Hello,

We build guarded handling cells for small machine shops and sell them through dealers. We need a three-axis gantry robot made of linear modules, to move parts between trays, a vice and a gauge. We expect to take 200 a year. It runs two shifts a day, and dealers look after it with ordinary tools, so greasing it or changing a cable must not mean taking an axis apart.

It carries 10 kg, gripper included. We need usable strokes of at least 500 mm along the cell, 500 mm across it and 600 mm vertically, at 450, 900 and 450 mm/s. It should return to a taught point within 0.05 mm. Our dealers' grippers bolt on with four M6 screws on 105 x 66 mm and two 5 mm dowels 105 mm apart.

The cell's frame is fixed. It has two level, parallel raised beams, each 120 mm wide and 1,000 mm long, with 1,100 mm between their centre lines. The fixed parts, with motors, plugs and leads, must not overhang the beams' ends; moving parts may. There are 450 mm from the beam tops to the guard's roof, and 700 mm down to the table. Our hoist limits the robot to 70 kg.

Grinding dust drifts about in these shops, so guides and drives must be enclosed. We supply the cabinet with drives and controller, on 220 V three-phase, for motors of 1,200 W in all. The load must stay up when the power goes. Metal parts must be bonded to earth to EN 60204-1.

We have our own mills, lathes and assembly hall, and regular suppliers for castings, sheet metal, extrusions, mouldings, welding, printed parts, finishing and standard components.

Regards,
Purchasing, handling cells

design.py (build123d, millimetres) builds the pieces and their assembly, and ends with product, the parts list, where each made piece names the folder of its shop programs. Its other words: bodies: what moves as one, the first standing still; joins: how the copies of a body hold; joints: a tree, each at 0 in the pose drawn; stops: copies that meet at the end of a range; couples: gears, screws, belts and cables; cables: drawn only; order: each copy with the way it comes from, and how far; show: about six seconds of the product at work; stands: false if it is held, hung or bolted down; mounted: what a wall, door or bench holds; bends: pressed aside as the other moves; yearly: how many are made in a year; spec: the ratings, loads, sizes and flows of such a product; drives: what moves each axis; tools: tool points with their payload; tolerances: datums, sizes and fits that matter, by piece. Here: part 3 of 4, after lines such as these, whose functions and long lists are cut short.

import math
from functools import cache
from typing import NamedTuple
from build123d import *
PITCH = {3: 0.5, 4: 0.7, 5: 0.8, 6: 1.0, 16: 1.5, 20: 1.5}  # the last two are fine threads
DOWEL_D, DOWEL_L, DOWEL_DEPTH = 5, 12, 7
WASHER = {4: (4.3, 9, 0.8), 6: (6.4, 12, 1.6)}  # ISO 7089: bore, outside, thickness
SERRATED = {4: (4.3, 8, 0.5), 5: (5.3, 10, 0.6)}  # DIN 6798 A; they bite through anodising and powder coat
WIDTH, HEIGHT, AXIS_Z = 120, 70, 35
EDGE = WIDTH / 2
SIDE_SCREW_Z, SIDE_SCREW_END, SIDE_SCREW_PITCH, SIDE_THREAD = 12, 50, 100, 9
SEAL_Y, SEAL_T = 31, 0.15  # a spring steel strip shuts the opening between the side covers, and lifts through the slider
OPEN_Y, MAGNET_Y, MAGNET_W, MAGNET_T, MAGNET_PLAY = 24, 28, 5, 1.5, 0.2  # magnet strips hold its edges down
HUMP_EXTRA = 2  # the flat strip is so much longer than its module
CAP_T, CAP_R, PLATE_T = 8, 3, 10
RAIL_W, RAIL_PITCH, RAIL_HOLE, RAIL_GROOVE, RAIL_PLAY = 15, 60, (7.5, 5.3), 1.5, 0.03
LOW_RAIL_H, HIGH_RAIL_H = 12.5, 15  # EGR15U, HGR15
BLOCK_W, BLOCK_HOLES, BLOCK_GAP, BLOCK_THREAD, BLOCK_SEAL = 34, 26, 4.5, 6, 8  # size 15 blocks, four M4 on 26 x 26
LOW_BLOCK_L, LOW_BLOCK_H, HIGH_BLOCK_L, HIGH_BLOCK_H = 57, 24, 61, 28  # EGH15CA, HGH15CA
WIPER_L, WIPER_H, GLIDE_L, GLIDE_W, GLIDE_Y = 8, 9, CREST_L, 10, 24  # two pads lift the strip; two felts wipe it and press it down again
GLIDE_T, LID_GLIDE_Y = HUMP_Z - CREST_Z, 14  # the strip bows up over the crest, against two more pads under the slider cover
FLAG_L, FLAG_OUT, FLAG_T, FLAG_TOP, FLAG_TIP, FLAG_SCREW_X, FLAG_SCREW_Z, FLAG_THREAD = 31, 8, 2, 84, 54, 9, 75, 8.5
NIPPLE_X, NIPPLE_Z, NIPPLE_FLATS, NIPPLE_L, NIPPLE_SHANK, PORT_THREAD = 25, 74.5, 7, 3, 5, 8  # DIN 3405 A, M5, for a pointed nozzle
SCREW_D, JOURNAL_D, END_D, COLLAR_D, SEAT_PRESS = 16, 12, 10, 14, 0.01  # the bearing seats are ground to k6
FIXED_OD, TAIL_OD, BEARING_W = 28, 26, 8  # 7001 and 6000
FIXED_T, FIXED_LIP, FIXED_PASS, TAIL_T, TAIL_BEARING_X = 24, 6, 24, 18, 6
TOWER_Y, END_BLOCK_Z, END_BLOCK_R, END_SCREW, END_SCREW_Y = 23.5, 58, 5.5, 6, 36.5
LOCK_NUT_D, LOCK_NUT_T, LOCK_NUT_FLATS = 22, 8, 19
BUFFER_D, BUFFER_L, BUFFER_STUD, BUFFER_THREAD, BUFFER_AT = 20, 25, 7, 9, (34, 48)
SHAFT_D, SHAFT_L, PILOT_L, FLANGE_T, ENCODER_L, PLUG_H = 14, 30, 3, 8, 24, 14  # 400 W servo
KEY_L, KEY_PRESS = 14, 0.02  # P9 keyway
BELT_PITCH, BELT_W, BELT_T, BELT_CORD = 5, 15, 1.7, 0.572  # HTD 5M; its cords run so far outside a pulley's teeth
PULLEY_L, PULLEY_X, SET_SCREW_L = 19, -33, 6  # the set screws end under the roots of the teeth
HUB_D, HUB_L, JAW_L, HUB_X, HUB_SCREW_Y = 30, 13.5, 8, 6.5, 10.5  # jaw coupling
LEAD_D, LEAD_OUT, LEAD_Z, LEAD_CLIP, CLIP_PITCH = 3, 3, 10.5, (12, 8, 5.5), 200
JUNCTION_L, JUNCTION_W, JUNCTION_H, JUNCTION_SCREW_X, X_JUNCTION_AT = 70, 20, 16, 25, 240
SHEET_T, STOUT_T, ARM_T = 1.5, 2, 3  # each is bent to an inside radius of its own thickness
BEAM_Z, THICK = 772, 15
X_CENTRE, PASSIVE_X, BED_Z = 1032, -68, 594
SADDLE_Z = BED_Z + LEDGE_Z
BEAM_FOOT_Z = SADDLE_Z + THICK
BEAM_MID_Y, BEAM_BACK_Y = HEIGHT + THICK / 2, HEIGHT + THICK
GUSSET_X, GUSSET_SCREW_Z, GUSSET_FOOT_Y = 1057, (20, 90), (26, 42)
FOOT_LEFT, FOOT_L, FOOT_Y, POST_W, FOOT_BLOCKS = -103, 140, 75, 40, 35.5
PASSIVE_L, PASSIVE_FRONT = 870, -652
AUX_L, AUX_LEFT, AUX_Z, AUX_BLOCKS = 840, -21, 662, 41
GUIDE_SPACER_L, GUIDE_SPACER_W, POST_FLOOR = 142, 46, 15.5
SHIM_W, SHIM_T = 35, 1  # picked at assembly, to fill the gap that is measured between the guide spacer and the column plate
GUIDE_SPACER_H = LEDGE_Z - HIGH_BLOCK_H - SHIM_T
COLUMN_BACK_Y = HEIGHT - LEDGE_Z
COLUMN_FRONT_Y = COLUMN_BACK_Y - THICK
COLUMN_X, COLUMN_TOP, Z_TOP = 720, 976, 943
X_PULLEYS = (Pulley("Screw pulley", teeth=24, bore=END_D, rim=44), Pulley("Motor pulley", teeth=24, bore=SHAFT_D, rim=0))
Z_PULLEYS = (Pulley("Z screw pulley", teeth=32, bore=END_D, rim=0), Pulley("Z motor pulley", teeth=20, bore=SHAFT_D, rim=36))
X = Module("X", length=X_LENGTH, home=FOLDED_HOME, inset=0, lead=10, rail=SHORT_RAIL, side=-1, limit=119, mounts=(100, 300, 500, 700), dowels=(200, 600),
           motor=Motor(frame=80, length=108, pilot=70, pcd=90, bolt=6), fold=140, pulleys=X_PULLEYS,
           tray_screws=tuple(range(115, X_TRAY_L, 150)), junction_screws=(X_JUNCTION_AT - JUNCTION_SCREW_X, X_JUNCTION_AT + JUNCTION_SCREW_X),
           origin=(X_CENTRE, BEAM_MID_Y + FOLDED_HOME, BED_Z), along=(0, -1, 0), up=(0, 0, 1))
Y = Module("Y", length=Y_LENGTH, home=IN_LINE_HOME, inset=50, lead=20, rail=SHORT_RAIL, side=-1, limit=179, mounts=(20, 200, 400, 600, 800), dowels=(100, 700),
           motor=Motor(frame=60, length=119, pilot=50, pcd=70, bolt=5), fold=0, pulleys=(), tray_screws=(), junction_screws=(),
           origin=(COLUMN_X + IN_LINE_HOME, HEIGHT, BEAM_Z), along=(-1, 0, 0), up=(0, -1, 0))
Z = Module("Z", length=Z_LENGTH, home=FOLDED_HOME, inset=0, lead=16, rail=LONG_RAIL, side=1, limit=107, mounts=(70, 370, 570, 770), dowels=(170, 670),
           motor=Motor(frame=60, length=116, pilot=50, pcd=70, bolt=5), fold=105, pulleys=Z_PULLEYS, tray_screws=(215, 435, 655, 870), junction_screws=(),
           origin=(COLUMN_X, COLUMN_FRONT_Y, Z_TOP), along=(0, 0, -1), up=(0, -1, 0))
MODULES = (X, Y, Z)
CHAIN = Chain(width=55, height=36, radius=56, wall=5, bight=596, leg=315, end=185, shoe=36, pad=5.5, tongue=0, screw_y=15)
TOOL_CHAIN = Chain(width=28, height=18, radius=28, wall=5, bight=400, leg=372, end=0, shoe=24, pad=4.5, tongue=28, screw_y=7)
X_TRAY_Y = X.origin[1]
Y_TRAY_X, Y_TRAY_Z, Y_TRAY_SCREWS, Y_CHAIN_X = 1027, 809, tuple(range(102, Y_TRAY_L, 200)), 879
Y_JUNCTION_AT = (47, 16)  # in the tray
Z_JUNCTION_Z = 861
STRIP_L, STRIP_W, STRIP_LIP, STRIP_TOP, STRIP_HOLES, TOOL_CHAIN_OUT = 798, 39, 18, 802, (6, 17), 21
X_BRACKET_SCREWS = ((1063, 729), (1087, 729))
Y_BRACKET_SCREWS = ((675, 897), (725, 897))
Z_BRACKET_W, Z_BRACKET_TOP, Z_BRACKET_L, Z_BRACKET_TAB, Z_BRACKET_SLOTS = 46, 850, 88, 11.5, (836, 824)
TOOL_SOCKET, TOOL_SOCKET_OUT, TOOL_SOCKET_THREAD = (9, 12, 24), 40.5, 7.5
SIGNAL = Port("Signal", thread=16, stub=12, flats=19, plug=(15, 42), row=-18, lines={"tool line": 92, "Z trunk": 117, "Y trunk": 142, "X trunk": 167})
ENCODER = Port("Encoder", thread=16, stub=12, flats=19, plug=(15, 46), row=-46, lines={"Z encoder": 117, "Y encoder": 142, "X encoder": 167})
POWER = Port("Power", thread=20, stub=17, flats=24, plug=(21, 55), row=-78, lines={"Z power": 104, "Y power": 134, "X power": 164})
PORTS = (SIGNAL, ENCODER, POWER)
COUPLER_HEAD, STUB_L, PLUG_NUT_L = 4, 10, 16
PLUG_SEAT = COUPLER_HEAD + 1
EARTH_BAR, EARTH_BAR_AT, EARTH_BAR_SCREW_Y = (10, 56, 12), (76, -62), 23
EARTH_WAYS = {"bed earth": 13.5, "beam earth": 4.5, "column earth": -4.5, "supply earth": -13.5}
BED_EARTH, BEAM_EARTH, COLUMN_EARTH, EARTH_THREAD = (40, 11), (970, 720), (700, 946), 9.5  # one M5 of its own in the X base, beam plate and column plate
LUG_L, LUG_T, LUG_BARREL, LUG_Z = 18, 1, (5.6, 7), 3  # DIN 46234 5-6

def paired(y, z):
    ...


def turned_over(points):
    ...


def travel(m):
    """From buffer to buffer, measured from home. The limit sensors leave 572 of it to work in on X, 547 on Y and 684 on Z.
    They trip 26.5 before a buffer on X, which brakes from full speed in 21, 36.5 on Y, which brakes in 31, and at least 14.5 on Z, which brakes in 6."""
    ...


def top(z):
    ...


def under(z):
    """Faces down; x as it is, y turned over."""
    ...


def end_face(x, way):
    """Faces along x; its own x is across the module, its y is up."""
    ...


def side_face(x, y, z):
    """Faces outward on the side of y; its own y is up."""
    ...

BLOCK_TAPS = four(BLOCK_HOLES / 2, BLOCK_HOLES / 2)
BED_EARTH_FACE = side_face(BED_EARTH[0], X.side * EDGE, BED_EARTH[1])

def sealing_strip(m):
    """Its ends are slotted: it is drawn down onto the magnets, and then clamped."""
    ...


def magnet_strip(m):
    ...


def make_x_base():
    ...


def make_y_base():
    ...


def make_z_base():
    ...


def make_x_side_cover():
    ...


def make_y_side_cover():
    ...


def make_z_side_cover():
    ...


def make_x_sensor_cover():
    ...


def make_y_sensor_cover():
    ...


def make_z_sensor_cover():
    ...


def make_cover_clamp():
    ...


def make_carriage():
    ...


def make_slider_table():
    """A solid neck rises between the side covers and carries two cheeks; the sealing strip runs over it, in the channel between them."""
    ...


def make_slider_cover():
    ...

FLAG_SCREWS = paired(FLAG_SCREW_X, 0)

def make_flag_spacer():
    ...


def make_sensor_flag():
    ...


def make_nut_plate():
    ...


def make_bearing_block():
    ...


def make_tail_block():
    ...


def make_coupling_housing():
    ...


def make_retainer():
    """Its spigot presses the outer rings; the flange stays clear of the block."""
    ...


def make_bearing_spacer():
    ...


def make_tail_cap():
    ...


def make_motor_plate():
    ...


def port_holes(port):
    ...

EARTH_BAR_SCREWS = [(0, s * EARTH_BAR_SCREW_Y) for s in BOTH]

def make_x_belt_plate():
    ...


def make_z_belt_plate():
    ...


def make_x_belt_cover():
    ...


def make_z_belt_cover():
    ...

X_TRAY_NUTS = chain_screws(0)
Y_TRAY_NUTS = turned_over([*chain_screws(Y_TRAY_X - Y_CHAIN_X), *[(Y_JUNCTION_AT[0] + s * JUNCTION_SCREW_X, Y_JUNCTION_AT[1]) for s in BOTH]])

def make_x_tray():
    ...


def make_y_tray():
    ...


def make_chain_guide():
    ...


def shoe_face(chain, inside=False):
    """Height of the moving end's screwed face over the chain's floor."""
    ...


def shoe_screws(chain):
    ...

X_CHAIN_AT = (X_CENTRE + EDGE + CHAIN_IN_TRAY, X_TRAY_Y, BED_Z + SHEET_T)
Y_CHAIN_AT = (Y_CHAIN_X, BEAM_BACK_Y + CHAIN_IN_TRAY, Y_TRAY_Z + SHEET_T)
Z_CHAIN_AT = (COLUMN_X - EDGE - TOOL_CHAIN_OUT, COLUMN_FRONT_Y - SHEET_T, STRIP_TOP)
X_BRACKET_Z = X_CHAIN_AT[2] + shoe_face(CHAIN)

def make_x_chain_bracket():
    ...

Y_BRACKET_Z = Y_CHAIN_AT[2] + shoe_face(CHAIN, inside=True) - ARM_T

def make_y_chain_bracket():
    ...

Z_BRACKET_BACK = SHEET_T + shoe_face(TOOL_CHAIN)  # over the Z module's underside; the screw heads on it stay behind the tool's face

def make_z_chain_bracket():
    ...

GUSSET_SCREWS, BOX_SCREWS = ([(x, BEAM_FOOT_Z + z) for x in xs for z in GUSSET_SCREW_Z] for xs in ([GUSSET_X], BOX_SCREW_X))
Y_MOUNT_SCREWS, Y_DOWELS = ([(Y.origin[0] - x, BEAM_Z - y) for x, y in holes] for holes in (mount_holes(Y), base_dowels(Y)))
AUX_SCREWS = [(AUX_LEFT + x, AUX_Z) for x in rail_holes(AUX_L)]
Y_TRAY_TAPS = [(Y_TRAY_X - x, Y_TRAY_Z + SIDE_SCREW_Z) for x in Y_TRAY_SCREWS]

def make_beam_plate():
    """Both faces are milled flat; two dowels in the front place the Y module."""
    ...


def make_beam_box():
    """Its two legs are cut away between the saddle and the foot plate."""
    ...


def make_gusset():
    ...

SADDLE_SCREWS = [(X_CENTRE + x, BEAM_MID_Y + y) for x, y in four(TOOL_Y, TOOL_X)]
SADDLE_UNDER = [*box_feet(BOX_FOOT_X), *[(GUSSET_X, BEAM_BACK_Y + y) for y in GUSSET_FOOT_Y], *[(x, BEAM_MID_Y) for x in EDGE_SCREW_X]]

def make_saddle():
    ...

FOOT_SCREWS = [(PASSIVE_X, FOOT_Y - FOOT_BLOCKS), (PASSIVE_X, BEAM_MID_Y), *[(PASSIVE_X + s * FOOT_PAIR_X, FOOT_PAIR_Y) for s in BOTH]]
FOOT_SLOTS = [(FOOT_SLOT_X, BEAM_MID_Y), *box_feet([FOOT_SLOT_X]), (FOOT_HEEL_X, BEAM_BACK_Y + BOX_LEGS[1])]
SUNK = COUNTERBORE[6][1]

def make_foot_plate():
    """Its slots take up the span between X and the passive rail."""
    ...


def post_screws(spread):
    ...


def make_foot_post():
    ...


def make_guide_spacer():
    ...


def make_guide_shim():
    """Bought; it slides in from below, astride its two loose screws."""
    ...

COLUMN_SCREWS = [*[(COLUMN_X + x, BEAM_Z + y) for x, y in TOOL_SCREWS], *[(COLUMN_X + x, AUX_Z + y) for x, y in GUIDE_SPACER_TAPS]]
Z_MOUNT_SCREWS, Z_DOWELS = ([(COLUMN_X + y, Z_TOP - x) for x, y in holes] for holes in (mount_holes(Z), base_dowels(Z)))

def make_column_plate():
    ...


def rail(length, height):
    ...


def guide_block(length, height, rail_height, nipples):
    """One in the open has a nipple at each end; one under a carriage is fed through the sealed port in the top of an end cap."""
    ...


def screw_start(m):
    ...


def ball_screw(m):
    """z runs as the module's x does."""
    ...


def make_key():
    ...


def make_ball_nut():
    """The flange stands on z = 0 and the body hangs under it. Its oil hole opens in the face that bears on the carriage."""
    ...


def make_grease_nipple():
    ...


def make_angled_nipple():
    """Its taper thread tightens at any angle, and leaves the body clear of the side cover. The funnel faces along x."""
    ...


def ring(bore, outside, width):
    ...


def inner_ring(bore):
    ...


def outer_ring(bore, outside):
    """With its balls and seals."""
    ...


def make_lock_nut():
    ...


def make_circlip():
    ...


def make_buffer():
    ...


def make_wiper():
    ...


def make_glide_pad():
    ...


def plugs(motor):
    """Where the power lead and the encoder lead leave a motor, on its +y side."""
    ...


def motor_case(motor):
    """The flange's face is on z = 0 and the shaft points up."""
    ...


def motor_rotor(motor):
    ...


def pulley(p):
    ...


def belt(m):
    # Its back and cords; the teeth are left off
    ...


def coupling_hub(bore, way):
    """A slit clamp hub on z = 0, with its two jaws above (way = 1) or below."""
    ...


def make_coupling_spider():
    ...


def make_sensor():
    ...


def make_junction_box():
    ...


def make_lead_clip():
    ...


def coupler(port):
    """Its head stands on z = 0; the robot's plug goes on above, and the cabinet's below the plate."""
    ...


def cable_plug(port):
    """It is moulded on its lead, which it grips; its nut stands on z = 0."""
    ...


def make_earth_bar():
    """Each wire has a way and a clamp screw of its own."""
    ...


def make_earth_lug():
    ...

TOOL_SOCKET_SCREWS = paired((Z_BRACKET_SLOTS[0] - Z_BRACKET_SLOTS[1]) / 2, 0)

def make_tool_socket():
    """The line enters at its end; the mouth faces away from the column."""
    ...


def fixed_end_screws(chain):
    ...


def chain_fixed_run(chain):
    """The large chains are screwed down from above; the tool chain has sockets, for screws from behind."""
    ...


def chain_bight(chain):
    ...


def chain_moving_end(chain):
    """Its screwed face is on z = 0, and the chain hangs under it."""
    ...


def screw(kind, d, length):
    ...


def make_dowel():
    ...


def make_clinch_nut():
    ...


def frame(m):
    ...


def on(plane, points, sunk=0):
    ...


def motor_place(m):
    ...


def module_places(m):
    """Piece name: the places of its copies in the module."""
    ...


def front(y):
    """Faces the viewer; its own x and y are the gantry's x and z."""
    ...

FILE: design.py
def back(y, points, sunk=0):
    return [front(y).location * Pos(x, z, sunk) * Rot(180, 0, 0) for x, z in points]


def below(z, points, sunk=0):
    return on(under(z), turned_over(points), sunk)


PASSIVE = Plane((PASSIVE_X, FOOT_Y, BED_Z), (0, -1, 0), (0, 0, 1))
AUX = Plane((COLUMN_X, HEIGHT, AUX_Z), (1, 0, 0), (0, -1, 0))
X_CHAIN, Y_CHAIN, Z_CHAIN = Plane(X_CHAIN_AT, X.along, (0, 0, 1)), Plane(Y_CHAIN_AT, Y.along, (0, 0, 1)), Plane(Z_CHAIN_AT, Z.along, Z.up)
X_TRAY = Plane((X_CENTRE + EDGE, X_TRAY_Y, BED_Z), X.along, (0, 0, 1))
Y_TRAY = Plane((Y_TRAY_X, BEAM_BACK_Y, Y_TRAY_Z), Y.along, (0, 0, 1))
STRIP = Plane((COLUMN_X - EDGE, COLUMN_FRONT_Y, STRIP_TOP), Z.along, Z.up)
Z_BRACKET = Plane((COLUMN_X - EDGE, COLUMN_FRONT_Y - Z_BRACKET_BACK, Z_BRACKET_TOP), Z.along, Z.up)
PORT_FACE = frame(X) * end_face(-PLATE_T, -1).location
EARTH_BAR_PLACE = PORT_FACE * Pos(*EARTH_BAR_AT)
EARTHS = [frame(X) * BED_EARTH_FACE.location * Rot(0, 0, -90), *back(BEAM_BACK_Y, [BEAM_EARTH]), *back(COLUMN_BACK_Y, [COLUMN_EARTH])]
TOOL_SOCKET_AT = Z_BRACKET.location * Pos(Z_BRACKET_TOP - sum(Z_BRACKET_SLOTS) / 2, -TOOL_SOCKET_OUT, -TOOL_SOCKET[1])
JUNCTIONS = [frame(X) * side_face(X_JUNCTION_AT, X.side * EDGE, SIDE_SCREW_Z).location, Y_TRAY.location * Pos(Y_JUNCTION_AT[0], -Y_JUNCTION_AT[1], SHEET_T),
             back(COLUMN_BACK_Y, [(COLUMN_X, Z_JUNCTION_Z)])[0]]


CHAIN_NAMES = {CHAIN: ("Chain", "Fixed end screw", "Moving end screw"), TOOL_CHAIN: ("Tool chain", "Chain guide screw", "Tool chain screw")}


def chain_places(plane, chain, bracket_t, inside=False):
    name, fixed_screw, moving_screw = CHAIN_NAMES[chain]
    shoe = plane.location * Pos(chain.end, 0, shoe_face(chain, inside)) * Rot(180 * inside, 0, 0)
    floor = [plane.location * p for p in on(top(chain.wall) if chain is CHAIN else under(-SHEET_T), fixed_end_screws(chain))]
    return {f"{name} fixed run": [plane.location], f"{name} bight": [plane.location], f"{name} moving end": [shoe],
            fixed_screw: floor, moving_screw: [shoe * p for p in on(top(bracket_t), shoe_screws(chain))]}


def tray_fastenings(places):
    """The serrated washers earth the tray."""
    return {"Tray washer": places, "Tray screw": [place * Pos(0, 0, SERRATED[4][2]) for place in places]}


def port_places(port):
    couplers = [PORT_FACE * Pos(*at) for at in port_holes(port)]
    return {f"{port.name} coupler": couplers, f"{port.name} plug": [place * Pos(0, 0, PLUG_SEAT) for place in couplers]}


def junction_places(place, screw_name="Junction screw"):
    return {"Junction box": [place], screw_name: [place * p for p in on(top(JUNCTION_H - 4.5), paired(JUNCTION_SCREW_X, 0))]}


def earth_places(place, screw_name="Earth screw"):
    lug = place * Pos(0, 0, SERRATED[5][2])
    return {"Earth washer": [place], "Earth lug": [lug], screw_name: [lug * Pos(0, 0, LUG_T)]}


PLACES = {
    **{m.name: module_places(m) for m in MODULES},
    "bed": {
        "Passive rail": [Plane((PASSIVE_X, PASSIVE_FRONT, BED_Z), (0, 1, 0), (0, 0, 1)).location],
        "X tray": [X_TRAY.location],
        **tray_fastenings([frame(X) * side_face(x, EDGE + SHEET_T, SIDE_SCREW_Z).location for x in X.tray_screws]),
        "Clinch nut": [X_TRAY.location * p for p in below(0, X_TRAY_NUTS)],
        **{name: places for port in PORTS for name, places in port_places(port).items()},
        "Earth bar": [EARTH_BAR_PLACE],
        "Earth bar screw": [EARTH_BAR_PLACE * p for p in on(top(EARTH_BAR[2]), EARTH_BAR_SCREWS)],
        **chain_places(X_CHAIN, CHAIN, ARM_T),
        **junction_places(JUNCTIONS[0]),
        **earth_places(EARTHS[0], "Bed earth screw"),
    },

    "beam": {
        "Outer block": on(PASSIVE, paired(FOOT_BLOCKS, 0)),
        "Foot post": [PASSIVE.offset(HIGH_BLOCK_H).location],
        "Post screw": on(PASSIVE.offset(HIGH_BLOCK_H + POST_FLOOR), post_screws(FOOT_BLOCKS)),
        "Beam plate": [front(BEAM_BACK_Y).location],
        "Beam box": [Pos(0, BEAM_BACK_Y, BEAM_FOOT_Z)],
        "Box screw": on(front(HEIGHT), BOX_SCREWS, SUNK),
        "Gusset": [Plane((GUSSET_X - THICK / 2, BEAM_BACK_Y, BEAM_FOOT_Z), (0, 1, 0), (1, 0, 0)).location],
        "Gusset screw": on(front(HEIGHT), GUSSET_SCREWS, SUNK),
        "Saddle": [Pos(0, 0, SADDLE_Z)],
        "Beam foot screw": below(SADDLE_Z, SADDLE_UNDER, SUNK),
        "Saddle screw": on(top(BEAM_FOOT_Z), SADDLE_SCREWS, SUNK),
        "Foot plate": [Pos(0, 0, SADDLE_Z)],
        "Foot plate screw": on(top(BEAM_FOOT_Z), FOOT_SCREWS, SUNK),
        "Foot washer": below(SADDLE_Z, FOOT_SLOTS),
        "Foot slot screw": below(SADDLE_Z, FOOT_SLOTS, -WASHER[6][2]),
        "Module dowel": on(front(HEIGHT), Y_DOWELS, DOWEL_L / 2),
        "Auxiliary rail": [front(HEIGHT).location * Pos(AUX_LEFT, AUX_Z)],
        "Auxiliary rail screw": on(front(HEIGHT - HIGH_RAIL_H), AUX_SCREWS, RAIL_HOLE[1]),
        "Module screw": back(BEAM_BACK_Y, Y_MOUNT_SCREWS, SUNK),
        "X chain bracket": [Pos(0, 0, X_BRACKET_Z)],
        "Bracket screw": on(front(HEIGHT - ARM_T), X_BRACKET_SCREWS),
        "Y tray": [Y_TRAY.location],
        **tray_fastenings(back(BEAM_BACK_Y + SHEET_T, Y_TRAY_TAPS)),
        "Clinch nut": [Y_TRAY.location * p for p in below(0, Y_TRAY_NUTS)],
        **chain_places(Y_CHAIN, CHAIN, ARM_T, inside=True),
        **junction_places(JUNCTIONS[1], "Tray junction screw"),
        **earth_places(EARTHS[1]),
    },
    "column": {
        "Outer block": on(AUX, paired(AUX_BLOCKS, 0)),
        "Guide spacer": [AUX.offset(HIGH_BLOCK_H).location],
        "Post screw": on(AUX.offset(HIGH_BLOCK_H + POST_FLOOR), post_screws(AUX_BLOCKS)),
        "Guide shim": on(AUX.offset(HIGH_BLOCK_H + GUIDE_SPACER_H), paired(AUX_BLOCKS, 0)),
        "Column plate": [front(COLUMN_BACK_Y).location],
        "Module dowel": on(front(COLUMN_FRONT_Y), Z_DOWELS, DOWEL_L / 2),
        "Column screw": on(front(COLUMN_FRONT_Y), COLUMN_SCREWS, SUNK),
        "Module screw": back(COLUMN_BACK_Y, Z_MOUNT_SCREWS, SUNK),
        "Y chain bracket": [Pos(0, 0, Y_BRACKET_Z)],
        "Bracket screw": back(COLUMN_BACK_Y + ARM_T, Y_BRACKET_SCREWS),
        "Chain guide": [STRIP.location],
        **tray_fastenings([frame(Z) * side_face(x, -EDGE - SHEET_T, SIDE_SCREW_Z).location for x in Z.tray_screws]),
        "Z chain bracket": [Z_BRACKET.location],
        "Z bracket screw": [frame(Z) * p for p in on(side_face(Z.home, -EDGE - STOUT_T, FLAG_SCREW_Z), FLAG_SCREWS)],
        "Tool socket": [TOOL_SOCKET_AT],
        "Tool socket screw": [TOOL_SOCKET_AT * p for p in on(top(TOOL_SOCKET[1] + STOUT_T), TOOL_SOCKET_SCREWS)],
        **chain_places(Z_CHAIN, TOOL_CHAIN, STOUT_T),
        **junction_places(JUNCTIONS[2]),
        **earth_places(EARTHS[2]),
    },
}

SCREWS = {
    ("ISO4762", 3, 12): ["Hub screw"],
    ("ISO4762", 4, 12): ["Retainer screw", "Tail cap screw"],
    ("ISO4762", 4, 16): ["Rail screw", "Guide block screw", "Motor plate screw", "Tray junction screw"],
    ("ISO4762", 4, 20): ["Tension screw", "Post screw", "Auxiliary rail screw", "Junction screw", "Earth bar screw"],
    ("ISO4762", 5, 10): ["Earth screw"],
    ("ISO4762", 5, 12): ["Bed earth screw"],
    ("ISO4762", 5, 16): ["Motor screw", "Table screw"],
    ("ISO4762", 6, 16): ["X motor screw"],
    ("ISO4762", 6, 20): ["Box screw", "Gusset screw", "Beam foot screw", "Saddle screw", "Foot plate screw", "Module screw", "Column screw"],
    ("ISO4762", 6, 30): ["Foot slot screw"],
    ("ISO4762", END_SCREW, 55): ["End block screw"],
    ("ISO7380", 3, 8): ["Clamp screw", "Sensor screw", "Belt cover screw", "Z bracket screw"],
    ("ISO7380", 3, 16): ["Flag screw"],
    ("ISO7380", 4, 6): ["Chain guide screw", "Tool chain screw"],
    ("ISO7380", 4, 8): ["Moving end screw", "Tool socket screw"],
    ("ISO7380", 4, 10): ["Fixed end screw", "Bracket screw"],
    ("ISO7380", 4, 12): ["Tray screw"],
    ("ISO7380", 5, 20): ["Ball nut screw"],
    ("ISO10642", 3, 8): ["Side cover screw"],
    ("ISO10642", 4, 10): ["Slider cover screw"],
    ("ISO4026", 4, SET_SCREW_L): ["Pulley set screw"],
    ("ISO4026", 5, 6): ["Grease plug"],
}
SCREW_SIZE = {name: size for size, names in SCREWS.items() for name in names}


def copies(name, piece):
    return [place * piece for group in PLACES.values() for place in group.get(name, [])]


def screws(name):
    return copies(name, screw(*SCREW_SIZE[name]))


if __name__ == "__main__":
    assembly = Compound(children=[
        *copies("X base", make_x_base()),  # X base
        *copies("X side cover", make_x_side_cover()),  # X side cover
        *copies("X sensor cover", make_x_sensor_cover()),  # X sensor cover
        *copies("X sealing strip", sealing_strip(X)),  # X sealing strip
        *copies("X magnet strip", magnet_strip(X)),  # X magnet strip
        *copies("Rail", rail(X.rail, LOW_RAIL_H)),  # Rail
        *copies("Guide block", guide_block(LOW_BLOCK_L, LOW_BLOCK_H, LOW_RAIL_H, nipples=False)),  # Guide block
        *copies("Carriage", make_carriage()),  # Carriage
        *copies("X ball screw", ball_screw(X)),  # X ball screw
        *copies("X ball nut", make_ball_nut()),  # X ball nut
        *copies("Grease nipple", make_grease_nipple()),  # Grease nipple
        *copies("Angled nipple", make_angled_nipple()),  # Angled nipple
        *copies("Bearing block", make_bearing_block()),  # Bearing block
        *copies("Fixed bearing inner ring", inner_ring(JOURNAL_D)),  # Fixed bearing inner ring
        *copies("Fixed bearing outer ring", outer_ring(JOURNAL_D, FIXED_OD)),  # Fixed bearing outer ring
        *copies("Retainer", make_retainer()),  # Retainer
        *copies("Bearing spacer", make_bearing_spacer()),  # Bearing spacer
        *copies("Lock nut", make_lock_nut()),  # Lock nut
        *copies("Tail block", make_tail_block()),  # Tail block
        *copies("Tail bearing inner ring", inner_ring(END_D)),  # Tail bearing inner ring
        *copies("Tail bearing outer ring", outer_ring(END_D, TAIL_OD)),  # Tail bearing outer ring
        *copies("Circlip", make_circlip()),  # Circlip
        *copies("Buffer", make_buffer()),  # Buffer
        *copies("Block dowel", make_dowel()),  # Block dowel
        *copies("Carriage dowel", make_dowel()),  # Carriage dowel
        *copies("Slider table", make_slider_table()),  # Slider table
        *copies("Slider cover", make_slider_cover()),  # Slider cover
        *copies("Wiper", make_wiper()),  # Wiper
        *copies("Ledge dowel", make_dowel()),  # Ledge dowel
        *copies("Cover clamp", make_cover_clamp()),  # Cover clamp
        *copies("Sensor", make_sensor()),  # Sensor
        *copies("Nut plate", make_nut_plate()),  # Nut plate
        *copies("Flag spacer", make_flag_spacer()),  # Flag spacer
        *copies("Sensor flag", make_sensor_flag()),  # Sensor flag
        *copies("Tail cap", make_tail_cap()),  # Tail cap
        *copies("X motor", motor_case(X.motor)),  # X motor
        *copies("X rotor", motor_rotor(X.motor)),  # X rotor
        *copies("X belt plate", make_x_belt_plate()),  # X belt plate
        *copies("Key", make_key()),  # Key
        *copies("Screw pulley", pulley(X_PULLEYS[0])),  # Screw pulley
        *copies("Motor pulley", pulley(X_PULLEYS[1])),  # Motor pulley
        *copies("X belt", belt(X)),  # X belt
        *copies("X belt cover", make_x_belt_cover()),  # X belt cover
        *copies("Y base", make_y_base()),  # Y base
        *copies("Y side cover", make_y_side_cover()),  # Y side cover
        *copies("Y sensor cover", make_y_sensor_cover()),  # Y sensor cover
        *copies("Y sealing strip", sealing_strip(Y)),  # Y sealing strip
        *copies("Y magnet strip", magnet_strip(Y)),  # Y magnet strip
        *copies("Y ball screw", ball_screw(Y)),  # Y ball screw
        *copies("Y ball nut", make_ball_nut()),  # Y ball nut
        *copies("Y motor", motor_case(Y.motor)),  # Y motor
        *copies("Y rotor", motor_rotor(Y.motor)),  # Y rotor
        *copies("Coupling housing", make_coupling_housing()),  # Coupling housing
        *copies("Motor hub", coupling_hub(SHAFT_D, 1)),  # Motor hub
        *copies("Screw hub", coupling_hub(END_D, -1)),  # Screw hub
        *copies("Coupling spider", make_coupling_spider()),  # Coupling spider
        *copies("Motor plate", make_motor_plate()),  # Motor plate
        *copies("Z base", make_z_base()),  # Z base
        *copies("Z side cover", make_z_side_cover()),  # Z side cover
        *copies("Z sensor cover", make_z_sensor_cover()),  # Z sensor cover
        *copies("Z sealing strip", sealing_strip(Z)),  # Z sealing strip
        *copies("Z magnet strip", magnet_strip(Z)),  # Z magnet strip
        *copies("Long rail", rail(Z.rail, LOW_RAIL_H)),  # Long rail
        *copies("Z ball screw", ball_screw(Z)),  # Z ball screw
        *copies("Z ball nut", make_ball_nut()),  # Z ball nut
        *copies("Z motor", motor_case(Z.motor)),  # Z motor
        *copies("Z rotor", motor_rotor(Z.motor)),  # Z rotor
        *copies("Z belt plate", make_z_belt_plate()),  # Z belt plate
        *copies("Z screw pulley", pulley(Z_PULLEYS[0])),  # Z screw pulley
        *copies("Z motor pulley", pulley(Z_PULLEYS[1])),  # Z motor pulley
        *copies("Z belt", belt(Z)),  # Z belt
        *copies("Z belt cover", make_z_belt_cover()),  # Z belt cover
        *copies("Passive rail", rail(PASSIVE_L, HIGH_RAIL_H)),  # Passive rail
        *copies("X tray", make_x_tray()),  # X tray
        *copies("Clinch nut", make_clinch_nut()),  # Clinch nut
        *copies("Signal coupler", coupler(SIGNAL)),  # Signal coupler
        *copies("Signal plug", cable_plug(SIGNAL)),  # Signal plug
        *copies("Encoder coupler", coupler(ENCODER)),  # Encoder coupler
        *copies("Encoder plug", cable_plug(ENCODER)),  # Encoder plug
        *copies("Power coupler", coupler(POWER)),  # Power coupler
        *copies("Power plug", cable_plug(POWER)),  # Power plug
        *copies("Earth bar", make_earth_bar()),  # Earth bar
        *copies("Chain fixed run", chain_fixed_run(CHAIN)),  # Chain fixed run
        *copies("Chain bight", chain_bight(CHAIN)),  # Chain bight
        *copies("Chain moving end", chain_moving_end(CHAIN)),  # Chain moving end
        *copies("Junction box", make_junction_box()),  # Junction box
        *copies("Outer block", guide_block(HIGH_BLOCK_L, HIGH_BLOCK_H, HIGH_RAIL_H, nipples=True)),  # Outer block
        *copies("Foot post", make_foot_post()),  # Foot post
        *copies("Beam plate", make_beam_plate()),  # Beam plate
        *copies("Beam box", make_beam_box()),  # Beam box
        *copies("Module dowel", make_dowel()),  # Module dowel
        *copies("Gusset", make_gusset()),  # Gusset
        *copies("Saddle", make_saddle()),  # Saddle
        *copies("Foot plate", make_foot_plate()),  # Foot plate
        *copies("Auxiliary rail", rail(AUX_L, HIGH_RAIL_H)),  # Auxiliary rail
        *copies("X chain bracket", make_x_chain_bracket()),  # X chain bracket
        *copies("Y tray", make_y_tray()),  # Y tray
        *copies("Guide spacer", make_guide_spacer()),  # Guide spacer
        *copies("Guide shim", make_guide_shim()),  # Guide shim
        *copies("Column plate", make_column_plate()),  # Column plate
        *copies("Y chain bracket", make_y_chain_bracket()),  # Y chain bracket
        *copies("Chain guide", make_chain_guide()),  # Chain guide
        *copies("Z chain bracket", make_z_chain_bracket()),  # Z chain bracket
        *copies("Tool socket", make_tool_socket()),  # Tool socket
        *copies("Tool chain fixed run", chain_fixed_run(TOOL_CHAIN)),  # Tool chain fixed run
        *copies("Tool chain bight", chain_bight(TOOL_CHAIN)),  # Tool chain bight
        *copies("Tool chain moving end", chain_moving_end(TOOL_CHAIN)),  # Tool chain moving end
        *copies("Glide pad", make_glide_pad()),  # Glide pad
        *copies("Lead clip", make_lead_clip()),  # Lead clip
        *copies("Tension washer", ring(*WASHER[4])),  # Tension washer
        *copies("Foot washer", ring(*WASHER[6])),  # Foot washer
        *copies("Tray washer", ring(*SERRATED[4])),  # Tray washer
        *copies("Earth washer", ring(*SERRATED[5])),  # Earth washer
        *copies("Earth lug", make_earth_lug()),  # Earth lug
        *screws("Rail screw"),  # Rail screw
        *screws("Guide block screw"),  # Guide block screw
        *screws("Ball nut screw"),  # Ball nut screw
        *screws("Retainer screw"),  # Retainer screw
        *screws("End block screw"),  # End block screw
        *screws("Grease plug"),  # Grease plug
        *screws("Table screw"),  # Table screw
        *screws("Slider cover screw"),  # Slider cover screw
        *screws("Side cover screw"),  # Side cover screw
        *screws("Clamp screw"),  # Clamp screw
        *screws("Sensor screw"),  # Sensor screw
        *screws("Flag screw"),  # Flag screw
        *screws("Tail cap screw"),  # Tail cap screw
        *screws("X motor screw"),  # X motor screw
        *screws("Tension screw"),  # Tension screw
        *screws("Pulley set screw"),  # Pulley set screw
        *screws("Belt cover screw"),  # Belt cover screw
        *screws("Motor screw"),  # Motor screw
        *screws("Hub screw"),  # Hub screw
        *screws("Motor plate screw"),  # Motor plate screw
        *screws("Tray screw"),  # Tray screw
        *screws("Earth bar screw"),  # Earth bar screw
        *screws("Fixed end screw"),  # Fixed end screw
        *screws("Moving end screw"),  # Moving end screw
        *screws("Junction screw"),  # Junction screw
        *screws("Post screw"),  # Post screw
        *screws("Box screw"),  # Box screw
        *screws("Gusset screw"),  # Gusset screw
        *screws("Beam foot screw"),  # Beam foot screw
        *screws("Saddle screw"),  # Saddle screw
        *screws("Foot plate screw"),  # Foot plate screw
        *screws("Foot slot screw"),  # Foot slot screw
        *screws("Auxiliary rail screw"),  # Auxiliary rail screw
        *screws("Module screw"),  # Module screw
        *screws("Bracket screw"),  # Bracket screw
        *screws("Column screw"),  # Column screw
        *screws("Z bracket screw"),  # Z bracket screw
        *screws("Chain guide screw"),  # Chain guide screw
        *screws("Tool chain screw"),  # Tool chain screw
        *screws("Tool socket screw"),  # Tool socket screw
        *screws("Tray junction screw"),  # Tray junction screw
        *screws("Bed earth screw"),  # Bed earth screw
        *screws("Earth screw"),  # Earth screw
    ])


# ---- The product
def named(group, *names):
    """The copies of these pieces in one group of PLACES."""
    earlier = list(PLACES.values())[:list(PLACES).index(group)]
    return [f"{name}-{sum(len(g.get(name, [])) for g in earlier) + k + 1}" for name in names for k in range(len(PLACES[group].get(name, [])))]


def one(group, name):
    return named(group, name)[0]


def vector(v):
    return [round(c, 3) + 0 for c in v]


def spot(place, *xyz):
    return vector((place * Pos(*xyz)).position)


def heading(place, *xyz):
    return vector((place * Pos(*Vector(*xyz).normalized())).position - place.position)


def made(names, material, finish):
    return {name: {"folder": name.lower().replace(" ", "_"), "material": material, "finish": finish} for name in names}


def bought(name, material, finish, grams, threads=()):
    return {"bought": name, "material": material, "finish": finish, "grams": grams, **({"threads": list(threads)} if threads else {})}


def taps(plane, points, size, depth, male=False, pitch=None):
    return [{"male": male, "d": size, "pitch": pitch or PITCH[size], "from": spot(plane.location, x, y, 0), "to": spot(plane.location, x, y, -depth)}
            for x, y in points]


SILVER, BLACK, GREY, STEEL, DARK = "aluminium", "#2a2a2b paint", "#58585a paint", "steel", "#2c2c2d plastic"
MOTOR_NAME = {
    X: "AC servo motor 400 W 220 V 1.27 N m 3000 rpm, 80 frame, with absolute encoder",
    Y: "AC servo motor 400 W 220 V 1.27 N m 3000 rpm, 60 frame, with absolute encoder",
    Z: "AC servo motor 400 W 220 V 1.27 N m 3000 rpm, 60 frame, short series, with absolute encoder and 24 V brake 1.3 N m",
}
MOTOR_GRAMS = {X: (1750, 350), Y: (950, 350), Z: (1250, 350)}
# The two stand back to back; their faces are ground so that clamping both pairs of rings gives the preload.
FIXED_BEARING = "angular contact ball bearing 7001 12 x 28 x 8, sealed, universally matched for light preload"
COUPLING = "jaw coupling 30 x 35 with clamp hubs, bores 14 and 10"


def module_pieces(m):
    screw_name = f"ball screw {SCREW_D} x {m.lead} C7, {m.length - 2 - screw_start(m):.0f} long, with flanged nut and machined ends"
    thread = taps(top(m.inset + 3), [(0, 0)], JOURNAL_D, LOCK_NUT_T + 3.5, male=True, pitch=1)
    belt_length = 2 * m.fold + BELT_PITCH * sum(p.teeth for p in m.pulleys) // 2  # a stock length; the tension slots take up the rest
    belts = {f"{m.name} belt": bought(f"toothed belt HTD {belt_length}-5M-{BELT_W}", "rubber CR", "black rubber", 14)} if m.fold else {}
    return {f"{m.name} ball screw": bought(screw_name, "steel C45", STEEL, round(1.45 * m.length), thread),
            f"{m.name} ball nut": bought(screw_name, "steel C45", STEEL, 230),
            f"{m.name} sealing strip": {**bought(f"sealing strip {2 * SEAL_Y} x {SEAL_T} x {m.length + HUMP_EXTRA}, hard rolled and punched",
                                                 "stainless spring steel 301", "stainless steel", round(0.074 * m.length)), "flexible": True},
            f"{m.name} magnet strip": bought(f"self-adhesive magnet strip {MAGNET_W} x {MAGNET_T} x {m.length}", "rubber", "black rubber", round(0.027 * m.length)),
            f"{m.name} motor": bought(MOTOR_NAME[m], "aluminium A380", BLACK, MOTOR_GRAMS[m][0]),
            f"{m.name} rotor": bought(MOTOR_NAME[m], "steel C45", STEEL, MOTOR_GRAMS[m][1]), **belts}


def chain_pieces(chain, grams):
    names, name = CHAIN_NAMES[chain][0], f"energy chain {chain.width} x {chain.height} R{chain.radius}, end brackets with brass M4 sockets and strain relief"
    sockets = [] if chain is CHAIN else taps(top(chain.wall), fixed_end_screws(chain), 4, chain.wall)
    return {f"{names} fixed run": bought(name, "PA6-GF30", DARK, grams[0], sockets),
            f"{names} bight": bought(name, "PA6-GF30", DARK, grams[1]),
            f"{names} moving end": bought(name, "PA6-GF30", DARK, grams[2], taps(top(0), shoe_screws(chain), 4, chain.pad))}


def port_pieces(port, rating, grams):
    mount, stub = taps(top(0), [(0, 0)], port.thread, PLATE_T, male=True), taps(top(COUPLER_HEAD + STUB_L), [(0, 0)], port.stub, STUB_L, male=True, pitch=1)
    return {f"{port.name} coupler": bought(f"panel coupler M{port.stub}, {rating}, keyed and screened", "brass C360", "nickel", grams[0], mount + stub),
            f"{port.name} plug": bought(f"moulded cable plug M{port.stub}, {rating}, keyed and screened", "zinc", DARK, grams[1],
                                        taps(under(0), [(0, 0)], port.stub, STUB_L, pitch=1))}


def pulley_piece(p, grams):
    kind = "flanged" if p.rim else "plain"
    return bought(f"timing pulley HTD 5M {p.teeth} teeth, {kind}, bore {p.bore} with keyway", "aluminium 6061-T6", SILVER, grams,
                  taps(side_face(0, p.d / 2, PULLEY_L / 2), [(0, 0)], 4, (p.d - p.bore) / 2))


def screw_piece(name):
    """All of them turn or shake, so all are locked: the earth screws by their washers, and the sensors' by nylon, as thread lock would crack them."""
    kind, d, length = SCREW_SIZE[name]
    earth = "earth screw" in name.lower()
    lock = "" if earth else " with nylon patch" if name == "Sensor screw" else " with thread lock"
    return {"bought": f"{kind} M{d}x{length}{lock}", "finish": "zinc steel" if earth or name in ("Side cover screw", "Grease plug") else "blackened steel"}


HUB_THREAD = taps(side_face(HUB_SCREW_Y, 0.001, HUB_L / 2).offset(-0.501), [(0, 0)], 3, 9)
PIECES = {
    **made([f"{m.name} {piece}" for m in MODULES for piece in ("base", "side cover", "sensor cover")], "aluminium 6063-T6", SILVER),
    **made(["Beam box"], "aluminium 6063-T6", "#2a2a2b anodised"),
    **made(["Carriage", "Slider table", "Slider cover", "Flag spacer", "Bearing block", "Tail block", "Coupling housing", "X belt plate", "Z belt plate", "Saddle",
            "Column plate"], "aluminium 6061-T6", SILVER),
    **made(["Tail cap", "Motor plate", "Beam plate", "Gusset", "Foot plate", "Foot post", "Guide spacer"], "aluminium 6061-T6", "#2a2a2b anodised"),
    **made(["Cover clamp", "Sensor flag", "Z chain bracket"], "stainless steel 304", "stainless steel"),
    **made(["Chain guide"], "aluminium 5052-H32", SILVER),
    **made(["Retainer", "Bearing spacer"], "free-cutting steel 11SMnPb30", "blackened steel"),
    **made(["Nut plate"], "mild steel S235", "zinc steel"),
    **made(["X belt cover", "Z belt cover"], "aluminium 5052-H32", BLACK),
    **made(["X tray", "Y tray"], "aluminium 5052-H32", GREY),
    **made(["X chain bracket", "Y chain bracket"], "mild steel S235", GREY),
    **{name: piece for m in MODULES for name, piece in module_pieces(m).items()},
    "Rail": bought(f"profile rail size 15 EGR15U x {X.rail}", "steel C45", STEEL, 975),
    "Long rail": bought(f"profile rail size 15 EGR15U x {Z.rail}", "steel C45", STEEL, 1100),
    "Passive rail": bought(f"profile rail size 15 HGR15 x {PASSIVE_L}", "steel C45", STEEL, 1260),
    "Auxiliary rail": bought(f"profile rail size 15 HGR15 x {AUX_L}", "steel C45", STEEL, 1220),
    "Guide block": bought("linear guide block size 15 EGH15CA", "steel C45", STEEL, 150, taps(top(LOW_BLOCK_H), BLOCK_TAPS, 4, BLOCK_THREAD)),
    "Outer block": bought("linear guide block size 15 HGH15CA", "steel C45", STEEL, 180, taps(top(HIGH_BLOCK_H), BLOCK_TAPS, 4, BLOCK_THREAD)),
    "Fixed bearing inner ring": bought(FIXED_BEARING, "bearing steel 100Cr6", STEEL, 7),
    "Fixed bearing outer ring": bought(FIXED_BEARING, "bearing steel 100Cr6", STEEL, 16),
    "Tail bearing inner ring": {"bought": "BEARING 6000"},
    "Tail bearing outer ring": {"bought": "BEARING 6000"},
    "Lock nut": bought("bearing lock nut RN12 M12 x 1, self-locking", "steel C45", "blackened steel", 14,
                       taps(top(LOCK_NUT_T), [(0, 0)], JOURNAL_D, LOCK_NUT_T, pitch=1)),
    "Circlip": {**bought("circlip DIN 471 10 x 1", "spring steel", "blackened steel", 0.5), "flexible": True},
    "Buffer": bought(f"polyurethane buffer {BUFFER_D} x {BUFFER_L} with M6 stud", "TPU", "#c89a30 rubber", 12, taps(top(0), [(0, 0)], 6, BUFFER_STUD, male=True)),
    "Grease nipple": bought("grease nipple DIN 3405 A M5", "mild steel S235", "zinc steel", 1.5, taps(top(0), [(0, 0)], 5, NIPPLE_SHANK, male=True)),
    "Angled nipple": bought("grease nipple DIN 3405 C M5, 90 degrees, taper thread with thread lock", "mild steel S235", "zinc steel", 6,
                            taps(top(0), [(0, 0)], 5, NIPPLE_SHANK, male=True)),
    "Wiper": bought(f"self-adhesive felt wiper strip {WIPER_L} x {WIPER_H}", "felt", "#c8c8c8 felt", 1.2),
    "Glide pad": bought(f"self-adhesive PE-UHMW glide tape {GLIDE_W} x {GLIDE_T}", "PE-UHMW", "white plastic", 0.4),
    "Guide shim": bought(f"slotted shim {SHIM_W} x {SHIM_W}, from a set in steps of 0.025", "stainless steel 304", "stainless steel", 8),
    "Key": bought(f"parallel key DIN 6885 A 3 x 3 x {KEY_L}", "steel C45", STEEL, 1),
    "Screw pulley": pulley_piece(X_PULLEYS[0], 48),
    "Motor pulley": pulley_piece(X_PULLEYS[1], 42),
    "Z screw pulley": pulley_piece(Z_PULLEYS[0], 88),
    "Z motor pulley": pulley_piece(Z_PULLEYS[1], 27),
    "Motor hub": bought(COUPLING, "aluminium 6061-T6", SILVER, 22, HUB_THREAD),
    "Screw hub": bought(COUPLING, "aluminium 6061-T6", SILVER, 25, HUB_THREAD),
    "Coupling spider": bought(COUPLING, "TPU", "red rubber", 3),
    "Sensor": bought("slotted photo sensor 24 V NPN, 5 mm slot, with lead", "PC", DARK, 4),
    "Lead clip": bought(f"self-adhesive cable clip for {LEAD_D} mm", "PA6", "#c8c8c8 plastic", 0.5),
    "Junction box": bought("sensor junction box 24 V, with three plug-in terminals and grommets", "PBT-GF30", DARK, 35),
    **port_pieces(SIGNAL, "5 poles 60 V 4 A", (30, 20)),
    **port_pieces(ENCODER, "8 poles 30 V 2 A", (30, 25)),
    **port_pieces(POWER, "6 poles and earth 630 V 14 A", (55, 50)),
    "Earth bar": bought("earth bar, four ways for 6 mm2", "brass C360", "brass", 45),
    "Earth lug": bought("ring terminal DIN 46234 5-6", "copper", "tin", 1.5),
    "Tray washer": bought("serrated lock washer DIN 6798 A 4.3", "spring steel", "zinc steel", 0.2),
    "Earth washer": bought("serrated lock washer DIN 6798 A 5.3", "spring steel", "zinc steel", 0.3),
    "Tool socket": bought("angled M8 socket 4 poles 24 V 3 A, keyed, in metal surface housing", "zinc", "blackened steel", 12,
                          taps(top(TOOL_SOCKET[1]), TOOL_SOCKET_SCREWS, 4, TOOL_SOCKET_THREAD)),
    **chain_pieces(CHAIN, (520, 300, 17)),
    **chain_pieces(TOOL_CHAIN, (100, 120, 8)),
    **{name: {"bought": f"ISO2338 {DOWEL_D}x{DOWEL_L}"} for name in ("Block dowel", "Carriage dowel", "Ledge dowel", "Module dowel")},
    "Clinch nut": {"bought": "CLINCH M4"},
    "Tension washer": {"bought": "ISO7089 M4"},
    "Foot washer": {"bought": "ISO7089 M6"},
    **{name: screw_piece(name) for name in SCREW_SIZE},
}

SLIDING = ("Guide block", "Carriage", "Guide block screw", "Ball nut screw", "Buffer", "Grease nipple", "Grease plug", "Carriage dowel", "Slider table",
           "Table screw", "Slider cover", "Wiper", "Glide pad", "Slider cover screw", "Ledge dowel", "Flag spacer", "Sensor flag", "Flag screw", "Angled nipple")
TURNING = ("Fixed bearing inner ring", "Tail bearing inner ring", "Bearing spacer", "Lock nut", "Circlip", "Key", "Screw pulley", "Motor hub", "Screw hub",
           "Coupling spider", "Hub screw", "Z screw pulley")
CARRIER, RIDER = {X: "bed", Y: "beam", Z: "column"}, {X: "beam", Y: "column", Z: "slider"}
CHAIN_OF = {X: (X_CHAIN, CHAIN), Y: (Y_CHAIN, CHAIN), Z: (Z_CHAIN, TOOL_CHAIN)}


def bodies():
    """Whatever is not listed for another body stays with the carrier of its group."""
    out = {"bed": [], "beam": [], "column": [], "slider": named("column", "Z chain bracket", "Z bracket screw", "Tool socket", "Tool socket screw")}
    for m in MODULES:
        n, (chain, _, moving_screw) = m.name, CHAIN_NAMES[CHAIN_OF[m][1]]
        set_screws = named(n, "Pulley set screw")
        out[RIDER[m]] += named(n, *SLIDING, f"{n} ball nut") + named(CARRIER[m], f"{chain} moving end", moving_screw)
        out[f"{n} screw"] = named(n, f"{n} ball screw", *TURNING) + set_screws[:1]
        out[f"{n} chain"] = named(CARRIER[m], f"{chain} bight")
        # The Y rotor turns with its screw as one body, though the coupling's spider gives a little
        out.setdefault(f"{n} rotor" if m.fold else f"{n} screw", []).extend(named(n, f"{n} rotor", "Motor pulley", "Z motor pulley") + set_screws[1:])
    taken = {copy for listed in out.values() for copy in listed}
    for m in MODULES:
        out[CARRIER[m]] += [copy for group in (m.name, CARRIER[m]) for copy in named(group, *PLACES[group]) if copy not in taken]
    return out


def module_joints(m):
    n, (plane, chain) = m.name, CHAIN_OF[m]
    joint = lambda name, kind, moves, at: {"name": name, "type": kind, "on": CARRIER[m], "moves": moves, "at": at, "axis": list(m.along)}
    return [{**joint(n, "slide", RIDER[m], spot(frame(m), m.home, 0, AXIS_Z)), "range": travel(m)},
            joint(f"{n} screw", "hinge", f"{n} screw", spot(frame(m), m.inset + FIXED_LIP + BEARING_W, 0, AXIS_Z)),
            *([joint(f"{n} rotor", "hinge", f"{n} rotor", spot(frame(m) * motor_place(m), 0, 0, -40))] if m.fold else []),
            {**joint(f"{n} chain", "slide", f"{n} chain", spot(plane.location, chain.bight, 0, chain.height / 2)), "range": [v / 2 for v in travel(m)]}]

def module_couples(m):
    n, chain = m.name, CHAIN_NAMES[CHAIN_OF[m][1]][0]
    belt_stage = [{"follows": f"{n} rotor", "drive": f"{n} screw", "between": named(n, *[p.name for p in reversed(m.pulleys)]),
                   "belt": one(n, f"{n} belt")}] if m.fold else []
    return [{"follows": f"{n} screw", "drive": n, "ratio": -360 / m.lead, "between": named(n, f"{n} ball screw", f"{n} ball nut"), "unit": True}, *belt_stage,
            # A chain is pinned to both its brackets, so its own links roll its bight along at half speed
            {"follows": f"{n} chain", "drive": n, "ratio": 0.5, "between": named(CARRIER[m], f"{chain} bight", f"{chain} moving end")}]


def module_joins(m):
    n = m.name
    shaft = one(n, f"{n} ball screw")
    clamps = [] if m.fold else [[one(n, "Motor hub"), one(n, f"{n} rotor"), "clamp"], [one(n, "Screw hub"), shaft, "clamp"]]
    return [*[[ring_copy, shaft, "press"] for ring_copy in named(n, "Fixed bearing inner ring", "Tail bearing inner ring")],
            [one(n, "Circlip"), shaft, "snap"], *[[key, shaft, "press"] for key in named(n, "Key")], *clamps,
            [one(n, "Block dowel"), one(n, f"{n} base"), "press"],
            *[[pin, one(n, "Carriage"), "press"] for pin in named(n, "Carriage dowel")],
            *[[pin, one(n, "Slider table"), "press"] for pin in named(n, "Ledge dowel")],
            *[[felt, one(n, "Slider cover"), "glue"] for felt in named(n, "Wiper")],
            *[[pad, one(n, "Slider table"), "glue"] for pad in named(n, "Glide pad")[:2]],
            *[[pad, one(n, "Slider cover"), "glue"] for pad in named(n, "Glide pad")[2:]],
            *[[magnet, cover, "glue"] for magnet, cover in zip(named(n, f"{n} magnet strip"), named(n, f"{n} sensor cover", f"{n} side cover"))],
            *[[one(n, f"{n} sealing strip"), magnet, "magnet"] for magnet in named(n, f"{n} magnet strip")],
            *[[clip, one(n, f"{n} sensor cover"), "glue"] for clip in named(n, "Lead clip")]]


def gantry_joins():
    pressed = [("bed", "Clinch nut", "X tray"), ("beam", "Clinch nut", "Y tray"), ("beam", "Module dowel", "Beam plate"), ("column", "Module dowel", "Column plate")]
    return [[copy, one(where, into), "press"] for where, name, into in pressed for copy in named(where, name)]


UP, DOWN, FRONT, REAR, LEFT, RIGHT = [0, 0, 1], [0, 0, -1], [0, -1, 0], [0, 1, 0], [-1, 0, 0], [1, 0, 0]


def put(what, way=None, distance=60):
    return {"put": what, **({"from": way, "travel": distance} if way else {})}


def group(name, *steps):
    return {"group": name, "steps": list(steps)}


def earthing(where, way):
    return [put(listed, way) for listed in (named(where, "Earth washer"), named(where, "Earth lug"), named(where, "Earth screw", "Bed earth screw"))]


def tray_screwing(where, way):
    """Washers and screws go in over the far wall, and the driver through its holes."""
    return [{"put": named(where, name), "path": [[20 * c for c in way], [0, 0, 60]]} for name in ("Tray washer", "Tray screw")]


def module_order(m):
    n, f = m.name, frame(m)
    c = lambda *names: named(n, *names)
    above, drive, tail, side = heading(f, 0, 0, 1), heading(f, -1, 0, 0), heading(f, 1, 0, 0), lambda s: heading(f, 0, s, 0)
    inner, outer, buffers, cover_screws = c("Fixed bearing inner ring"), c("Fixed bearing outer ring"), c("Buffer"), c("Side cover screw")
    plugs_in_deck, plug_in_slider, magnets, pads = c("Grease plug")[:-1], c("Grease plug")[-1:], c(f"{n} magnet strip"), c("Glide pad")
    half = len(cover_screws) // 2
    if m.fold:
        set_screws = c("Pulley set screw")
        motor = [put(c("Key"), side(1), 10), put(c(f"{n} belt plate"), drive), put(c("Tension washer"), drive), put(c("Tension screw"), drive),
                 put(c(f"{n} motor", f"{n} rotor"), tail), put(c("X motor screw", "Motor screw"), tail, 130),
                 put(c(*[p.name for p in m.pulleys]), drive), put(set_screws, above),
                 # The endless belt is hooked over the flanged pulley and slid onto the plain one; only then are the tension screws tightened
                 {"put": c(f"{n} belt"), "in_place": "wound"},
                 put(c(f"{n} belt cover"), drive), put(c("Belt cover screw")[:2], side(-1)), put(c("Belt cover screw")[2:], side(1))]
    else:
        motor = [put(c("Motor hub", "Screw hub", "Coupling spider"), drive), put(c("Hub screw")[1:], above),
                 put(c("Motor plate"), drive), put(c("Motor plate screw"), drive),
                 put(c(f"{n} motor", f"{n} rotor"), drive), put(c("Motor screw"), drive, 130), put(c("Hub screw")[:1], above)]
    return [
        group(f"{n} bearing unit", put(c("Bearing block")), put([inner[0], outer[0]], tail), put([inner[1], outer[1]], tail),
              put(c("Retainer"), tail), put(c("Retainer screw"), tail)),
        group(f"{n} carriage", put(c("Carriage")), put(plugs_in_deck[::2], side(-1)), put(plugs_in_deck[1::2], side(1)),
              put(buffers[:2], drive), put(buffers[2:], tail)),
        group(f"{n} screw set", put(c(f"{n} ball screw", f"{n} ball nut")), put([f"@{n} carriage"], drive, 300), put(c("Ball nut screw"), tail),
              put([f"@{n} bearing unit"], drive, 100), put(c("Bearing spacer"), drive), put(c("Lock nut"), drive),
              put(c("Tail bearing inner ring", "Tail bearing outer ring"), tail), put(c("Circlip"), tail), put(c("Tail block"), tail)),
        group(f"{n} sensor side", put(c(f"{n} sensor cover")), put(magnets[:1], above), put(c("Nut plate"), side(-m.side)),
              put(c("Sensor"), side(m.side)), put(c("Sensor screw"), side(m.side)), put(c("Lead clip"), side(m.side))),
        group(f"{n} plain side", put(c(f"{n} side cover")), put(magnets[1:], above)),
        group(f"{n} slider lid", put(c("Slider cover")), put(c("Wiper") + pads[2:], heading(f, 0, 0, -1))),
        # The datum rail and the end blocks are pressed to the datum shoulder, and the blocks to the carriage's boss. The other rail is tightened as the
        # carriage is run along it, and the nut last, with the carriage at the bearing block. The strip's clamps are tightened once the lid is on.
        group(f"{n} module", put(c(f"{n} base")), put(c("Rail", "Long rail"), above), put(c("Rail screw"), above), put(c("Guide block"), drive, 250),
              put(c("Block dowel"), above), put([f"@{n} screw set"], above, 80), put(c("Guide block screw"), above),
              *([] if m.fold else [put(c("Coupling housing"), above, 80)]), put(c("End block screw"), above, 80),
              put(c("Carriage dowel"), above), put(c("Slider table"), above), put(c("Table screw"), above), put(pads[:2], above),
              put([f"@{n} sensor side"], side(m.side)), put([f"@{n} plain side"], side(-m.side)),
              put(cover_screws[:half], side(-1)), put(cover_screws[half:], side(1)), *(earthing("bed", side(m.side)) if m is X else []),
              put(c("Grease nipple", "Angled nipple"), side(m.side)), put(plug_in_slider, side(-m.side)),
              put(c("Flag spacer"), side(m.side)), put(c("Sensor flag"), above), put(c("Flag screw"), side(m.side)),
              *motor, put(c("Tail cap"), tail), put(c("Tail cap screw"), tail),
              put(c(f"{n} sealing strip"), above), put(c("Cover clamp"), above), put(c("Clamp screw"), above),
              put([f"@{n} slider lid"], above), put(c("Slider cover screw"), above), *([put(c("Ledge dowel"), above)] if m is not Z else [])),
    ]


def gantry_order():
    bed, beam, column = (lambda *names, g=g: named(g, *names) for g in ("bed", "beam", "column"))
    chain = lambda c, names: c(f"{names} fixed run", f"{names} bight", f"{names} moving end")
    return [
        # Built aside
        *module_order(X), *module_order(Y), *module_order(Z),
        # At the passive end, the box's feet are set flush with the plate's edge before the box screws are tightened.
        # The plate is pressed to the front wall of the saddle's groove while the screws under it are tightened.
        group("beam", put(beam("Beam plate")), put(beam("Module dowel"), FRONT), put(beam("Beam box", "Gusset"), REAR), put(beam("Box screw", "Gusset screw"), FRONT),
              put(beam("Saddle"), DOWN), put(beam("Beam foot screw"), DOWN),
              put(beam("Auxiliary rail"), FRONT), put(beam("Auxiliary rail screw"), FRONT), put(column("Outer block"), LEFT, 900)),
        group("column", put(column("Column plate")), put(column("Module dowel"), FRONT)),
        group("Z axis", put(["@Z module"]), put(column("Chain guide"), LEFT), put(column("Tray washer"), LEFT), put(column("Tray screw"), LEFT),
              put(column("Z chain bracket"), LEFT), put(column("Z bracket screw"), LEFT),
              put(chain(column, "Tool chain"), LEFT), put(column("Chain guide screw"), REAR), put(column("Tool chain screw"), FRONT),
              put(column("Tool socket"), LEFT), put(column("Tool socket screw"), FRONT)),
        group("X cable tray", put(bed("X tray")), put(bed("Clinch nut"), DOWN)),
        group("Y cable tray", put(beam("Y tray")), put(beam("Clinch nut"), DOWN)),
        # X and the passive rail
        put(["@X module"]), put(bed(*[f"{port.name} coupler" for port in PORTS], "Earth bar"), REAR), put(bed("Earth bar screw"), REAR),
        put(bed("Junction box"), LEFT), put(bed("Junction screw"), LEFT), put(["@X cable tray"], RIGHT), *tray_screwing("bed", RIGHT),
        put(bed("Passive rail"), UP), put(beam("Outer block"), REAR, 220), put(beam("Foot post"), UP), put(beam("Post screw"), UP, 80),
        put(beam("Foot plate"), UP), put(beam("Foot plate screw"), UP),
        # Beam and Y. The dowels set the beam square, and the passive foot is tightened where it then stands.
        put(["@beam"], UP, 100), put(beam("Saddle screw"), UP, 160), put(beam("Foot washer"), DOWN, 100), put(beam("Foot slot screw"), DOWN, 130),
        put(["@Y module"], FRONT, 100), put(beam("Module screw"), REAR, 120), *earthing("beam", REAR),
        # Column and Z. The gap behind the column plate is gauged and shimmed; then the auxiliary rail is tightened, screw by screw, as the column is run along it.
        put(column("Guide spacer"), FRONT), put(column("Post screw"), FRONT, 80), put(["@column"], FRONT),
        {"put": column("Guide shim"), "path": [[0, 0, -60], [0, 200, 0]]}, put(column("Column screw"), FRONT),
        put(["@Z axis"], FRONT), put(column("Module screw"), REAR), put(column("Junction box"), REAR), put(column("Junction screw"), REAR), *earthing("column", REAR),
        # Chains. Each is unrolled in its tray, and the cables are laid in, plugs and all, with its cross bars open
        put(["@Y cable tray"], REAR), *tray_screwing("beam", REAR), put(beam("Junction box"), UP), put(beam("Tray junction screw"), UP),
        put(chain(beam, "Chain"), UP, 200), put(beam("Fixed end screw"), UP),
        put(column("Y chain bracket"), REAR, 180), put(column("Bracket screw"), REAR, 180), put(beam("Moving end screw"), DOWN, 30),
        put(chain(bed, "Chain"), UP, 200), put(bed("Fixed end screw"), UP),
        put(beam("X chain bracket"), UP), put(beam("Bracket screw"), FRONT, 120), put(bed("Moving end screw"), UP),
        put(bed(*[f"{port.name} plug" for port in PORTS]), REAR),
    ]


# Cables. Each has its lane in the X chain: across it, and inward from its middle. The outer layer goes on into the Y tray.
# Signal and encoder lines lie at one side and power leads at the other, with the earth wires between them.
LANES = {"Y trunk": (-19, -6), "Z trunk": (-13, -6), "Z encoder": (-6.5, -6), "tool line": (0, -6), "column earth": (9, -6), "Z power": (18, -6),
         "Y encoder": (-8, 5), "beam earth": (9, 5), "Y power": (17, 5)}
# Behind the belt cover each rises from its plug, and runs across to the chain: y and z of that run
RUNS = {"tool line": (267, 610), "Z trunk": (267, 617), "Y trunk": (267, 624), "Z encoder": (275, 610), "Y encoder": (275, 620),
        "beam earth": (282, 620), "column earth": (287, 610), "Z power": (294, 610), "Y power": (294, 620)}
MOTOR_LEADS = {"power": 7, "encoder": 6}


def lane(m, across, inward):
    """A cable's way through the chain of module m, from the fixed end."""
    plane, chain = CHAIN_OF[m]
    at, low, high, bight = plane.location, chain.height / 2 + inward, chain.height / 2 + 2 * chain.radius - inward, f"{m.name} chain"
    return [[CARRIER[m], spot(at, 0, across, low), heading(at, 1, 0, 0)], [bight, spot(at, chain.bight, across, low), heading(at, 1, 0, 0)],
            [bight, spot(at, chain.bight + chain.radius - inward, across, (low + high) / 2), heading(at, 0, 0, 1)],
            [bight, spot(at, chain.bight, across, high), heading(at, -1, 0, 0)], [RIDER[m], spot(at, chain.end, across, high), heading(at, -1, 0, 0)]]


def way(body, *points):
    return [[body, vector(point), vector(Vector(*direction).normalized())] for point, direction in points]


def plug(m, lead):
    """The end of a lead at a motor."""
    place = frame(m) * motor_place(m)
    return spot(place, *plugs(m.motor)[list(MOTOR_LEADS).index(lead)]), heading(place, 0, -1, 0)


def outlet(name):
    """Where a line leaves its plug, or its way of the earth bar."""
    if name in EARTH_WAYS:
        return spot(EARTH_BAR_PLACE, 0, EARTH_WAYS[name], EARTH_BAR[2]), REAR
    port = next(port for port in PORTS if name in port.lines)
    return spot(PORT_FACE, port.lines[name], port.row, PLUG_SEAT + port.plug[1]), REAR


def to_beam(name):
    """From its plug through the X chain and round the end of the beam."""
    (across, inward), (behind, level), start = LANES[name], RUNS[name], outlet(name)
    x, low = X_CHAIN_AT[0] + across, X_CHAIN_AT[2] + CHAIN.height / 2 + inward
    high, turn, (left, rear, z) = low + 2 * (CHAIN.radius - inward), x - 1083, start[0]
    rise = min(behind - rear, (level - z) / 2)
    return [*way("bed", start, ((left, behind, z + rise), UP), ((left + level - z - rise, behind, level), RIGHT), ((x + 223 - behind, behind, level), RIGHT),
                 ((x, 223, low), FRONT)),
            *lane(X, across, inward), *way("beam", ((x, 120, high), REAR), ((x - turn, 120 + turn, high), LEFT))]


def to_column(name):
    """On up into the Y tray, through the Y chain and forward over the beam."""
    start, across = to_beam(name), LANES[name][0] - 4
    _, (x, rear, low), _ = start[-1]
    end, y, z, turn = Y_CHAIN_AT[0] - CHAIN.end, Y_CHAIN_AT[1] + across, Y_CHAIN_AT[2] + CHAIN.height / 2 + 2 * CHAIN.radius + 6, 34 + across
    beside_box = [((at, y + 13, Y_TRAY_Z + 13), LEFT) for at in (x - 56, Y_TRAY_X - Y_JUNCTION_AT[0] - JUNCTION_L / 2)]
    return [*start, *way("beam", ((x - 26, rear, low + 26), UP), ((x - 26, (rear + y + 13) / 2, Y_TRAY_Z - 16), (0, -2, 5)), *beside_box),
            *lane(Y, -across, -6), *way("column", ((end + turn, y - turn, z), FRONT))]


def over_column(name):
    """On to the left, behind the column plate."""
    start = to_column(name)
    (x, y, z), end = start[-1][1], Y_CHAIN_AT[0] - CHAIN.end
    return [*start, *way("column", ((end, y - x + end, z), LEFT))]


def round_the_tab(name, radius=24):
    """From its plug round the free edge of the belt plate, to the front."""
    start = outlet(name)
    x, y, z = start[0]
    return way("bed", start, ((x - radius, y + radius, z), LEFT), ((x - 2 * radius, y, z), FRONT))


def to_x_motor(lead):
    (x, y, z), into = plug(X, lead)
    start = round_the_tab(f"X {lead}")
    left, _, level = start[-1][1]
    return [*start, *way("bed", ((left, y + 30, level), FRONT), ((left + 30, y, level), RIGHT), ((x, y, z), into))]
